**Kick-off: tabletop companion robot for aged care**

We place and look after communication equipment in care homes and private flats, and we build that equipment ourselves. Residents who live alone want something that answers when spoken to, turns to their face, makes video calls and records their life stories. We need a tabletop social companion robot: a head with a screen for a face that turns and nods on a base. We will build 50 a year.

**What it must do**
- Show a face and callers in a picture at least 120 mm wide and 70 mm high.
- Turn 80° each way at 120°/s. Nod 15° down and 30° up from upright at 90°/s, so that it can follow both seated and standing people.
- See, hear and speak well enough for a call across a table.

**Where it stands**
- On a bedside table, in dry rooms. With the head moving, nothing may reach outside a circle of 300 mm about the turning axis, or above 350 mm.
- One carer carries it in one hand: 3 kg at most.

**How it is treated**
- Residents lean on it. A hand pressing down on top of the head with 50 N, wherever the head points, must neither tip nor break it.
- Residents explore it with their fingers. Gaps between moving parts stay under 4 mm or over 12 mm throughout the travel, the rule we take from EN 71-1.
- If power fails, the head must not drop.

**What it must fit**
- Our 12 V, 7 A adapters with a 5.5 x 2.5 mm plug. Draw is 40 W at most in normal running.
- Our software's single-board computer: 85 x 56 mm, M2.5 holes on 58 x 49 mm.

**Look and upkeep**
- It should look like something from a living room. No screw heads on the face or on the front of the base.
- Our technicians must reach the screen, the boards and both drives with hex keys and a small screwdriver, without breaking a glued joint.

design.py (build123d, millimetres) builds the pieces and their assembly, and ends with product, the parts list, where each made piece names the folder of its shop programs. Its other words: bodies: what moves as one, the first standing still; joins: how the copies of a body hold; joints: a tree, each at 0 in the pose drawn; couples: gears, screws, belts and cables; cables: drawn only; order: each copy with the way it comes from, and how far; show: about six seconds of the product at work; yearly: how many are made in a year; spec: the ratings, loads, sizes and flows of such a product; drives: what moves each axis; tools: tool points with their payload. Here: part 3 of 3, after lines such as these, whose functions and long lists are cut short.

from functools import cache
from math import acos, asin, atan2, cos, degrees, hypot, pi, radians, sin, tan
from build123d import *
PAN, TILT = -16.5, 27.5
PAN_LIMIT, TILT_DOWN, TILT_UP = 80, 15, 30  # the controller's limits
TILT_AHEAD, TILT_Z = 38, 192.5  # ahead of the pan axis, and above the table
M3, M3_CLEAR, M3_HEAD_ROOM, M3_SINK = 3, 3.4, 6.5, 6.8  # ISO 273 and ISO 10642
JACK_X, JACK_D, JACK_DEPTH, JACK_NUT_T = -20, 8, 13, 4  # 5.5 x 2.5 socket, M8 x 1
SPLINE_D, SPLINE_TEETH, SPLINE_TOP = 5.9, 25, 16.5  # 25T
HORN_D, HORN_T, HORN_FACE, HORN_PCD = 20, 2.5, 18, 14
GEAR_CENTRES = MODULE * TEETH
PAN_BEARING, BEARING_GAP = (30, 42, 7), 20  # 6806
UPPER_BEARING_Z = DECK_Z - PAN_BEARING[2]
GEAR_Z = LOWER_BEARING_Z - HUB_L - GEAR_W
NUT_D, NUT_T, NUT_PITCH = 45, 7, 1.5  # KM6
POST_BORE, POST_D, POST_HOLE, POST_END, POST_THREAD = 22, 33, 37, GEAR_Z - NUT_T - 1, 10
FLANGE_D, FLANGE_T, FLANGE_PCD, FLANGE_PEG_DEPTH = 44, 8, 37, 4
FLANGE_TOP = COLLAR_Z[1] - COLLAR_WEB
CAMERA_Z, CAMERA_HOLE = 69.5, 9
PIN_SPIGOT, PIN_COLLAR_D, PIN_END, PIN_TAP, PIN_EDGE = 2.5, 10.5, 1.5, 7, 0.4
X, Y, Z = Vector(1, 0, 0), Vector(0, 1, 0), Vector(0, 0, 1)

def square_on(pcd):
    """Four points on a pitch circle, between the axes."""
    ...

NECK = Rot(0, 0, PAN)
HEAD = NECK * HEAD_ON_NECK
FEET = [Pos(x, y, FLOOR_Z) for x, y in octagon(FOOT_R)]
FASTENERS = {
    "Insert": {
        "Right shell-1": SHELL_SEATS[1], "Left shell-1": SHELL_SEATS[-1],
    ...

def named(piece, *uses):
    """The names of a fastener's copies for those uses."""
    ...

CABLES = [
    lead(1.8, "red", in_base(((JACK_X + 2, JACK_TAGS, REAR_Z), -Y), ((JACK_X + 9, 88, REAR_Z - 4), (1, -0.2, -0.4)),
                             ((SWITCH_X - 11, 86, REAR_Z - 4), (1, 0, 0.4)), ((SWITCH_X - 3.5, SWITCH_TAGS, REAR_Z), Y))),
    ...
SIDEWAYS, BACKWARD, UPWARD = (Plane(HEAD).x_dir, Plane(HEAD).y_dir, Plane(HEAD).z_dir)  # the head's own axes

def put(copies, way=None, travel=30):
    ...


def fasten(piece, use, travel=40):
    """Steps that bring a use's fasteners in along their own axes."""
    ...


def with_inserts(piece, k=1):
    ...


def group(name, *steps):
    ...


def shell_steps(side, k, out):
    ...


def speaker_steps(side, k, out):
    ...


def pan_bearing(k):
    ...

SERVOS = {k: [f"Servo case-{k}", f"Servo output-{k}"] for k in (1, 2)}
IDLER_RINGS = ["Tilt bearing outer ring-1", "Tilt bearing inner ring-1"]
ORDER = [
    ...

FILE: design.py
    group("pan stage", *with_inserts("Arch"), put(pan_bearing(1), Z),
          group("post", put("Neck post-1"), put(named("Dowel 3x12", "flange"), Z)), put("@post", Z, 80),
          put("Bearing spacer-1", -Z, 100), put(pan_bearing(2), -Z, 80), put("Retaining ring-1", -Z, 70), *fasten("Cap screw M3x10", "ring"),
          put("Key-1", SIDEWAYS, 8),
          group("gear", put("Neck gear-1"), put(named("Dowel 4x12", "pan stop"), Z)), put("@gear", -Z, 60), put("Lock nut-1", -Z, 50),
          put(SERVOS[1], -Z, 100), *fasten("Button screw M3x8", "pan servo"),
          put("Horn-1", -Z, 60), *fasten("Button screw M3x6", "pan horn"), put("Pinion-1", -Z, 60), *fasten("Button screw M3x8", "pinion")),
    put("@pan stage", Z, 60), *fasten("Countersunk screw M3x10", "arch"), put("Collar-1", Z, 40),
    group("yoke", put("Yoke-1"), put(IDLER_RINGS, -SIDEWAYS)), put("@yoke", Z), *fasten("Cap screw M3x16", "yoke"),
    # The leads pass yoke and post now, small end first: the video cable goes down before the others, by its micro plug; the camera's goes up.
    {"put": ["Micro HDMI plug-1"], "path": [tuple(20 * Y), tuple(70 * X)]}, put("Camera plug-1", -X),
    put("Cable clamp-1", -Y, 100), *fasten("Cap screw M3x10", "base clamp"), put("Header plug-1", Z),
    *speaker_steps("right", 1, X), *speaker_steps("left", 2, -X), *fasten("Countersunk screw M3x10", "grilles"),
    group("right half", *shell_steps("right", 1, X), put(named("Dowel 4x14", "shells"), -X)), put("@right half", X, 100),
    group("rear", put("Rear panel-1"), put(["Power switch-1", "Power jack-1"], Y), put("Jack nut-1", -Y)), put("@rear", -X, 100),
    group("left half", *shell_steps("left", 2, -X)), put("@left half", -X, 100),
    *fasten("Countersunk screw M3x10", "shells"), put([f"Foot-{k + 1}" for k in range(len(FEET))], -Z),
    group("pivot", put("Pivot plate-1"), put(["Pivot pin-1", *named("Dowel 4x12", "tilt stop")], -SIDEWAYS),
          *fasten("Countersunk screw M3x8", "pivot pin"), put("Stop buffer-1", -SIDEWAYS)),
    {"put": ["@pivot"], "path": [tuple(20 * SIDEWAYS), tuple(70 * Z)]}, put("Clip-1", -BACKWARD),
    group("face", *with_inserts("Head frame"),
          put("Face panel-1", -BACKWARD), put("Side strip-1", SIDEWAYS), put("Side strip-2", -SIDEWAYS), put("Chin strip-1", -UPWARD),
          put("Microphone gasket-1", BACKWARD, 40), put(["Microphone board-1", "Camera-1"], BACKWARD, 40),
          *fasten("Tapping screw 2.2", "microphone"), *fasten("Tapping screw 2.2", "camera"), put("Screen-1", BACKWARD, 40),
          group("back plate", *with_inserts("Back plate"), put(["Screen pad-1", "Screen pad-2"], -BACKWARD)),
          put("@back plate", BACKWARD, 40), *fasten("Button screw M3x8", "back plate"),
          group("tilt drive", *with_inserts("Servo bracket"), put(SERVOS[2], SIDEWAYS, 50), *fasten("Button screw M3x8", "tilt servo"), put("Horn-2", SIDEWAYS)),
          put("@tilt drive", BACKWARD), *fasten("Cap screw M3x10", "bracket")),
    put("@face", -BACKWARD, 90), *fasten("Button screw M3x8", "yoke arm"), *fasten("Button screw M3x6", "tilt horn"), *fasten("Countersunk screw M3x12", "pivot plate"),
    {"put": ["HDMI plug-1", "Screen power plug-1"], "path": [tuple(22 * BACKWARD), tuple(90 * UPWARD)]},
    put("Cable clamp-2", UPWARD), *fasten("Cap screw M3x10", "head clamp"),
    group("rear of head", put("Head shell-1"), put("Head side panel-1", SIDEWAYS), put("Head side panel-2", -SIDEWAYS)),
    {"put": ["@rear of head"], "path": [tuple(30 * BACKWARD), tuple(180 * UPWARD)]}, *fasten("Cap screw M3x10", "head shell", 60),
]


# ---------------------------------------------------------------- product
def made(name, material, finish, **more):
    return {name: {"folder": name.lower().replace(" ", "_"), "material": material, "finish": finish, **more}}


def bought(name, what, finish, material, grams, **more):
    return {name: {"bought": what, "finish": finish, "material": material, "grams": grams, **more}}


def thread(male, d, pitch, x, y, start, end):
    return {"male": male, "d": d, "pitch": pitch, "from": [x, y, start], "to": [x, y, end]}


BLACK = "#25262a plastic"
SERVO_NAME = "serial bus servo, standard size, 12 V 1.8 A, 2.4 N m stall, 12-bit magnetic encoder"
PAN_BEARING_NAME = "ball bearing 6806-2Z 30 x 42 x 7"
PRINTED = ("Right shell", "Left shell", "Grille", "Rear panel", "Harness stand", "Cable clamp", "Arch", "Retaining ring",
           "Yoke", "Servo bracket", "Back plate", "Head frame", "Head shell")
OAK = ("Right top panel", "Left top panel", "Base side panel", "Side strip", "Head side panel")
STANDARD = {
    "Insert": "INSERT M3x5.7", "Standoff": "STANDOFF M2.5x8",
    "Countersunk screw M3x8": "ISO10642 M3x8", "Countersunk screw M3x10": "ISO10642 M3x10", "Countersunk screw M3x12": "ISO10642 M3x12",
    "Button screw M3x6": "ISO7380 M3x6", "Button screw M3x8": "ISO7380 M3x8", "Cap screw M3x10": "ISO4762 M3x10", "Cap screw M3x16": "ISO4762 M3x16",
    "Cap screw M2.5x6": "ISO4762 M2.5x6", "Tapping screw 2.2": "TAPPING 2.2x6.5", "Tapping screw 2.9": "TAPPING 2.9x9.5",
    "Dowel 4x14": "ISO2338 4x14", "Dowel 4x12": "ISO2338 4x12", "Dowel 3x12": "ISO2338 3x12", "Clip": "DIN6799 6", "Foot": "FOOT 10x3", "Power switch": "SWITCH rocker",
    "Jack nut": "ISO4035 M8x1", "Tilt bearing outer ring": "BEARING 688", "Tilt bearing inner ring": "BEARING 688"}
PIECES = [
    *[made(name, "PETG", BLACK) for name in PRINTED], made("Collar", "PETG", "#141416 plastic"),
    *[made(name, "oak", "oak") for name in OAK], *[made(name, "maple", "maple") for name in ("Face panel", "Chin strip")],
    *[made(name, "foam", "dark grey foam") for name in ("Speaker gasket", "Screen pad", "Microphone gasket")],
    *[made(name, "FR4", "green plastic") for name in ("Main board", "Microphone board")],
    *[made(name, "aluminium 6061-T6", "aluminium") for name in ("Bearing spacer", "Neck gear", "Pivot plate")],
    made("Floor plate", "mild steel S235", BLACK), made("Pinion", "PA6", "#e6dfc8 plastic"),  # the plate is powder coated
    made("Neck post", "aluminium 6061-T6", "aluminium", threads=[
        thread(True, PAN_BEARING[0], NUT_PITCH, 0, 0, POST_END, POST_END + POST_THREAD),
        *[thread(False, M3, 0.5, x, y, FLANGE_TOP, FLANGE_TOP - FLANGE_T) for x, y in square_on(FLANGE_PCD)]]),
    made("Pivot pin", "stainless steel 303", "stainless steel", threads=[thread(False, M3, 0.5, 0, 0, 0, PIN_TAP)]),
    *[{name: {"bought": what}} for name, what in STANDARD.items()],
    bought("Servo case", SERVO_NAME, "black plastic", "PA6-GF30", 60),
    bought("Servo output", SERVO_NAME, "steel", "steel", 2.5, threads=[thread(False, M3, 0.5, 0, 0, SPLINE_TOP, SPLINE_TOP - 6)]),
    bought("Horn", "servo disc horn 25T, 20 mm", "aluminium", "aluminium", 2,
           threads=[thread(False, M3, 0.5, x, y, HORN_FACE, HORN_FACE - HORN_T) for x, y in square_on(HORN_PCD)]),
    bought("Pan bearing outer ring", PAN_BEARING_NAME, "steel", "bearing steel 100Cr6", 17),
    bought("Pan bearing inner ring", PAN_BEARING_NAME, "steel", "bearing steel 100Cr6", 8),
    bought("Lock nut", "bearing lock nut KM6 M30x1.5", "steel", "steel", 43, threads=[thread(False, PAN_BEARING[0], NUT_PITCH, 0, 0, 0, NUT_T)]),
    bought("Key", "parallel key DIN 6885 B 4 x 4 x 8", "steel", "steel C45", 1),
    bought("Power jack", "DC power jack 5.5 x 2.5, panel socket M8 x 1, 8 A", "steel", "brass", 4, threads=[thread(True, JACK_D, 1, 0, 0, 0, -8)]),
    bought("Stop buffer", "silicone tube 3 x 6, 6 long", "black rubber", "silicone", 0.2),
    bought("Screen", "7 inch LCD screen 1024 x 600, HDMI, 5 V 3 W", "#3d414c plastic", "glass", 210),
    bought("Camera", "USB camera module 1080p 32 x 32, 5 V 0.8 W", "#0c0c0e plastic", "FR4", 14),
    bought("Computer", "single-board computer 85 x 56 with heat sink and fan, 5 V 7 W", "#1f7a3c plastic", "FR4", 72),
    bought("Speaker", "enclosed speaker 70 x 30, 4 ohm 3 W", "black plastic", "ABS", 32),
    *[bought(name, what, "black plastic", "PVC", grams) for name, what, grams in (
        ("HDMI plug", "angled HDMI plug of the video cable", 5), ("Micro HDMI plug", "angled micro HDMI plug of the video cable", 2),
        ("Camera plug", "angled USB-A plug of the camera cable", 4), ("Screen power plug", "angled USB-C plug of the screen's supply cable", 2),
        ("Header plug", "crimp plug housing 2 x 20, pitch 2.54, with a keying plug in way 20", 4))],
]
BONDED = {
    "Right shell-1": ["Right top panel-1", "Base side panel-1"], "Left shell-1": ["Left top panel-1", "Base side panel-2"],
    "Head frame-1": ["Face panel-1", "Chin strip-1", "Side strip-1", "Side strip-2"], "Head shell-1": ["Head side panel-1", "Head side panel-2"],
    "Speaker-1": ["Speaker gasket-1"], "Speaker-2": ["Speaker gasket-2"], "Microphone board-1": ["Microphone gasket-1"],
    "Back plate-1": ["Screen pad-1", "Screen pad-2"], "Floor plate-1": [f"Foot-{k + 1}" for k in range(len(FEET))]}
PRESSED = {
    "Floor plate-1": named("Standoff", "boards"), "Right shell-1": named("Dowel 4x14", "shells"),
    "Arch-1": ["Pan bearing outer ring-1", "Pan bearing outer ring-2"], "Yoke-1": ["Tilt bearing outer ring-1"],
    "Neck post-1": named("Dowel 3x12", "flange"),
    "Neck gear-1": named("Dowel 4x12", "pan stop"), "Pivot plate-1": named("Dowel 4x12", "tilt stop"),
    "Stop buffer-1": named("Dowel 4x12", "tilt stop"),
    "Computer-1": ["Micro HDMI plug-1", "Camera plug-1", "Header plug-1"], "Screen-1": ["HDMI plug-1", "Screen power plug-1"]}
SERVO_RATED, SERVO_STALL, GEAR_EFFICIENCY = 0.8, 2.4, 0.95

product = {
    "name": "Tabletop companion robot",
    "yearly": 50,
    "pieces": {name: piece for entry in PIECES for name, piece in entry.items()},

    "bodies": {
        "base": ["Floor plate-1"],
        "neck": ["Neck post-1", "Pan bearing inner ring-1", "Pan bearing inner ring-2", "Bearing spacer-1", "Key-1", "Neck gear-1",
                 "Lock nut-1", "Collar-1", "Yoke-1", "Tilt bearing outer ring-1", "Servo output-2", "Horn-2",
                 *named("Dowel 4x12", "pan stop"), *named("Dowel 3x12", "flange"),
                 *named("Cap screw M3x16", "yoke"), *named("Button screw M3x8", "yoke arm"), *named("Button screw M3x6", "tilt horn")],
        "pinion": ["Pinion-1", "Servo output-1", "Horn-1", *named("Button screw M3x8", "pinion"), *named("Button screw M3x6", "pan horn")],
        "head": ["Head frame-1", *BONDED["Head frame-1"], "Head shell-1", *BONDED["Head shell-1"], "Back plate-1", *BONDED["Back plate-1"],
                 "Screen-1", *PRESSED["Screen-1"], "Camera-1", "Microphone board-1", "Microphone gasket-1", "Servo bracket-1", "Servo case-2",
                 "Cable clamp-2", "Pivot plate-1", "Pivot pin-1", "Clip-1", "Tilt bearing inner ring-1", "Stop buffer-1",
                 *named("Dowel 4x12", "tilt stop"), *named("Insert", "Head frame-1", "Back plate-1", "Servo bracket-1"),
                 *named("Countersunk screw M3x8", "pivot pin"), *named("Countersunk screw M3x12", "pivot plate"),
                 *named("Button screw M3x8", "tilt servo", "back plate"), *named("Cap screw M3x10", "head clamp", "bracket", "head shell"),
                 *named("Tapping screw 2.2", "camera", "microphone")]},
    "joins": [
        # foam and feet are self-adhesive
        *[[copy, host, "glue"] for host, copies in BONDED.items() for copy in copies],
        # standoffs are clinched, the buffer is stretched on, and plugs are held by their sockets' springs
        *[[copy, host, "press"] for host, copies in PRESSED.items() for copy in copies],
        # inserts are melted in, and hold by their knurls
        *[[copy, host, "press"] for host in FASTENERS["Insert"] for copy in named("Insert", host)],
        # the lock nut and the screws into horns, servo shafts, post and pin also take thread-locking compound
        ["Power switch-1", "Rear panel-1", "snap"], ["Clip-1", "Pivot pin-1", "snap"]],
    "joints": [  # the ranges are the controller's; pegs meet the retaining ring and the yoke just beyond them
        {"name": "pan", "type": "hinge", "on": "base", "moves": "neck", "at": [0, 0, UPPER_BEARING_Z], "axis": [0, 0, 1],
         "range": [-PAN_LIMIT - PAN, PAN_LIMIT - PAN]},
        {"name": "tilt", "type": "hinge", "on": "neck", "moves": "head", "at": tuple((NECK * Pos(0, -TILT_AHEAD, TILT_Z)).position),
         "axis": tuple(-SIDEWAYS), "range": [-TILT_DOWN - TILT, TILT_UP - TILT]},
        {"name": "pan servo", "type": "hinge", "on": "base", "moves": "pinion", "at": [0, GEAR_CENTRES, GEAR_Z], "axis": [0, 0, 1]}],
    "couples": [{"follows": "pan servo", "drive": "pan", "ratio": -1, "between": ["Pinion-1", "Neck gear-1"]}],
    "drives": [
        {"joint": "pan", "by": SERVOS[1], "rated": SERVO_RATED * GEAR_EFFICIENCY, "peak": SERVO_STALL * GEAR_EFFICIENCY, "speed": 120, "brake": False},
        {"joint": "tilt", "by": SERVOS[2], "rated": SERVO_RATED, "peak": SERVO_STALL, "speed": 90, "brake": False}],
    "tools": [{"on": "Camera-1", "at": tuple((HEAD * Pos(0, 0, CAMERA_Z)).position), "payload_kg": 0}],
    "cables": CABLES,
    "order": ORDER,
    "show": [
        {"light": True, "seconds": 0.3}, {"move": {"pan": -40, "tilt": -15}, "seconds": 1}, {"move": {"tilt": -40}, "seconds": 0.6},
        {"move": {"tilt": -12}, "seconds": 0.6}, {"move": {"pan": 75, "tilt": -25}, "seconds": 1.9}, {"move": {"tilt": -40}, "seconds": 0.5},
        {"move": {"pan": 0, "tilt": 0}, "seconds": 1.3}],
    "spec": {"grams": 2370, "volts": 12, "watts": 40,
             "loads": [{"on": "Head shell-1", "newtons": 50, "way": [0, 0, -1]}]},  # a hand laid on its head
}
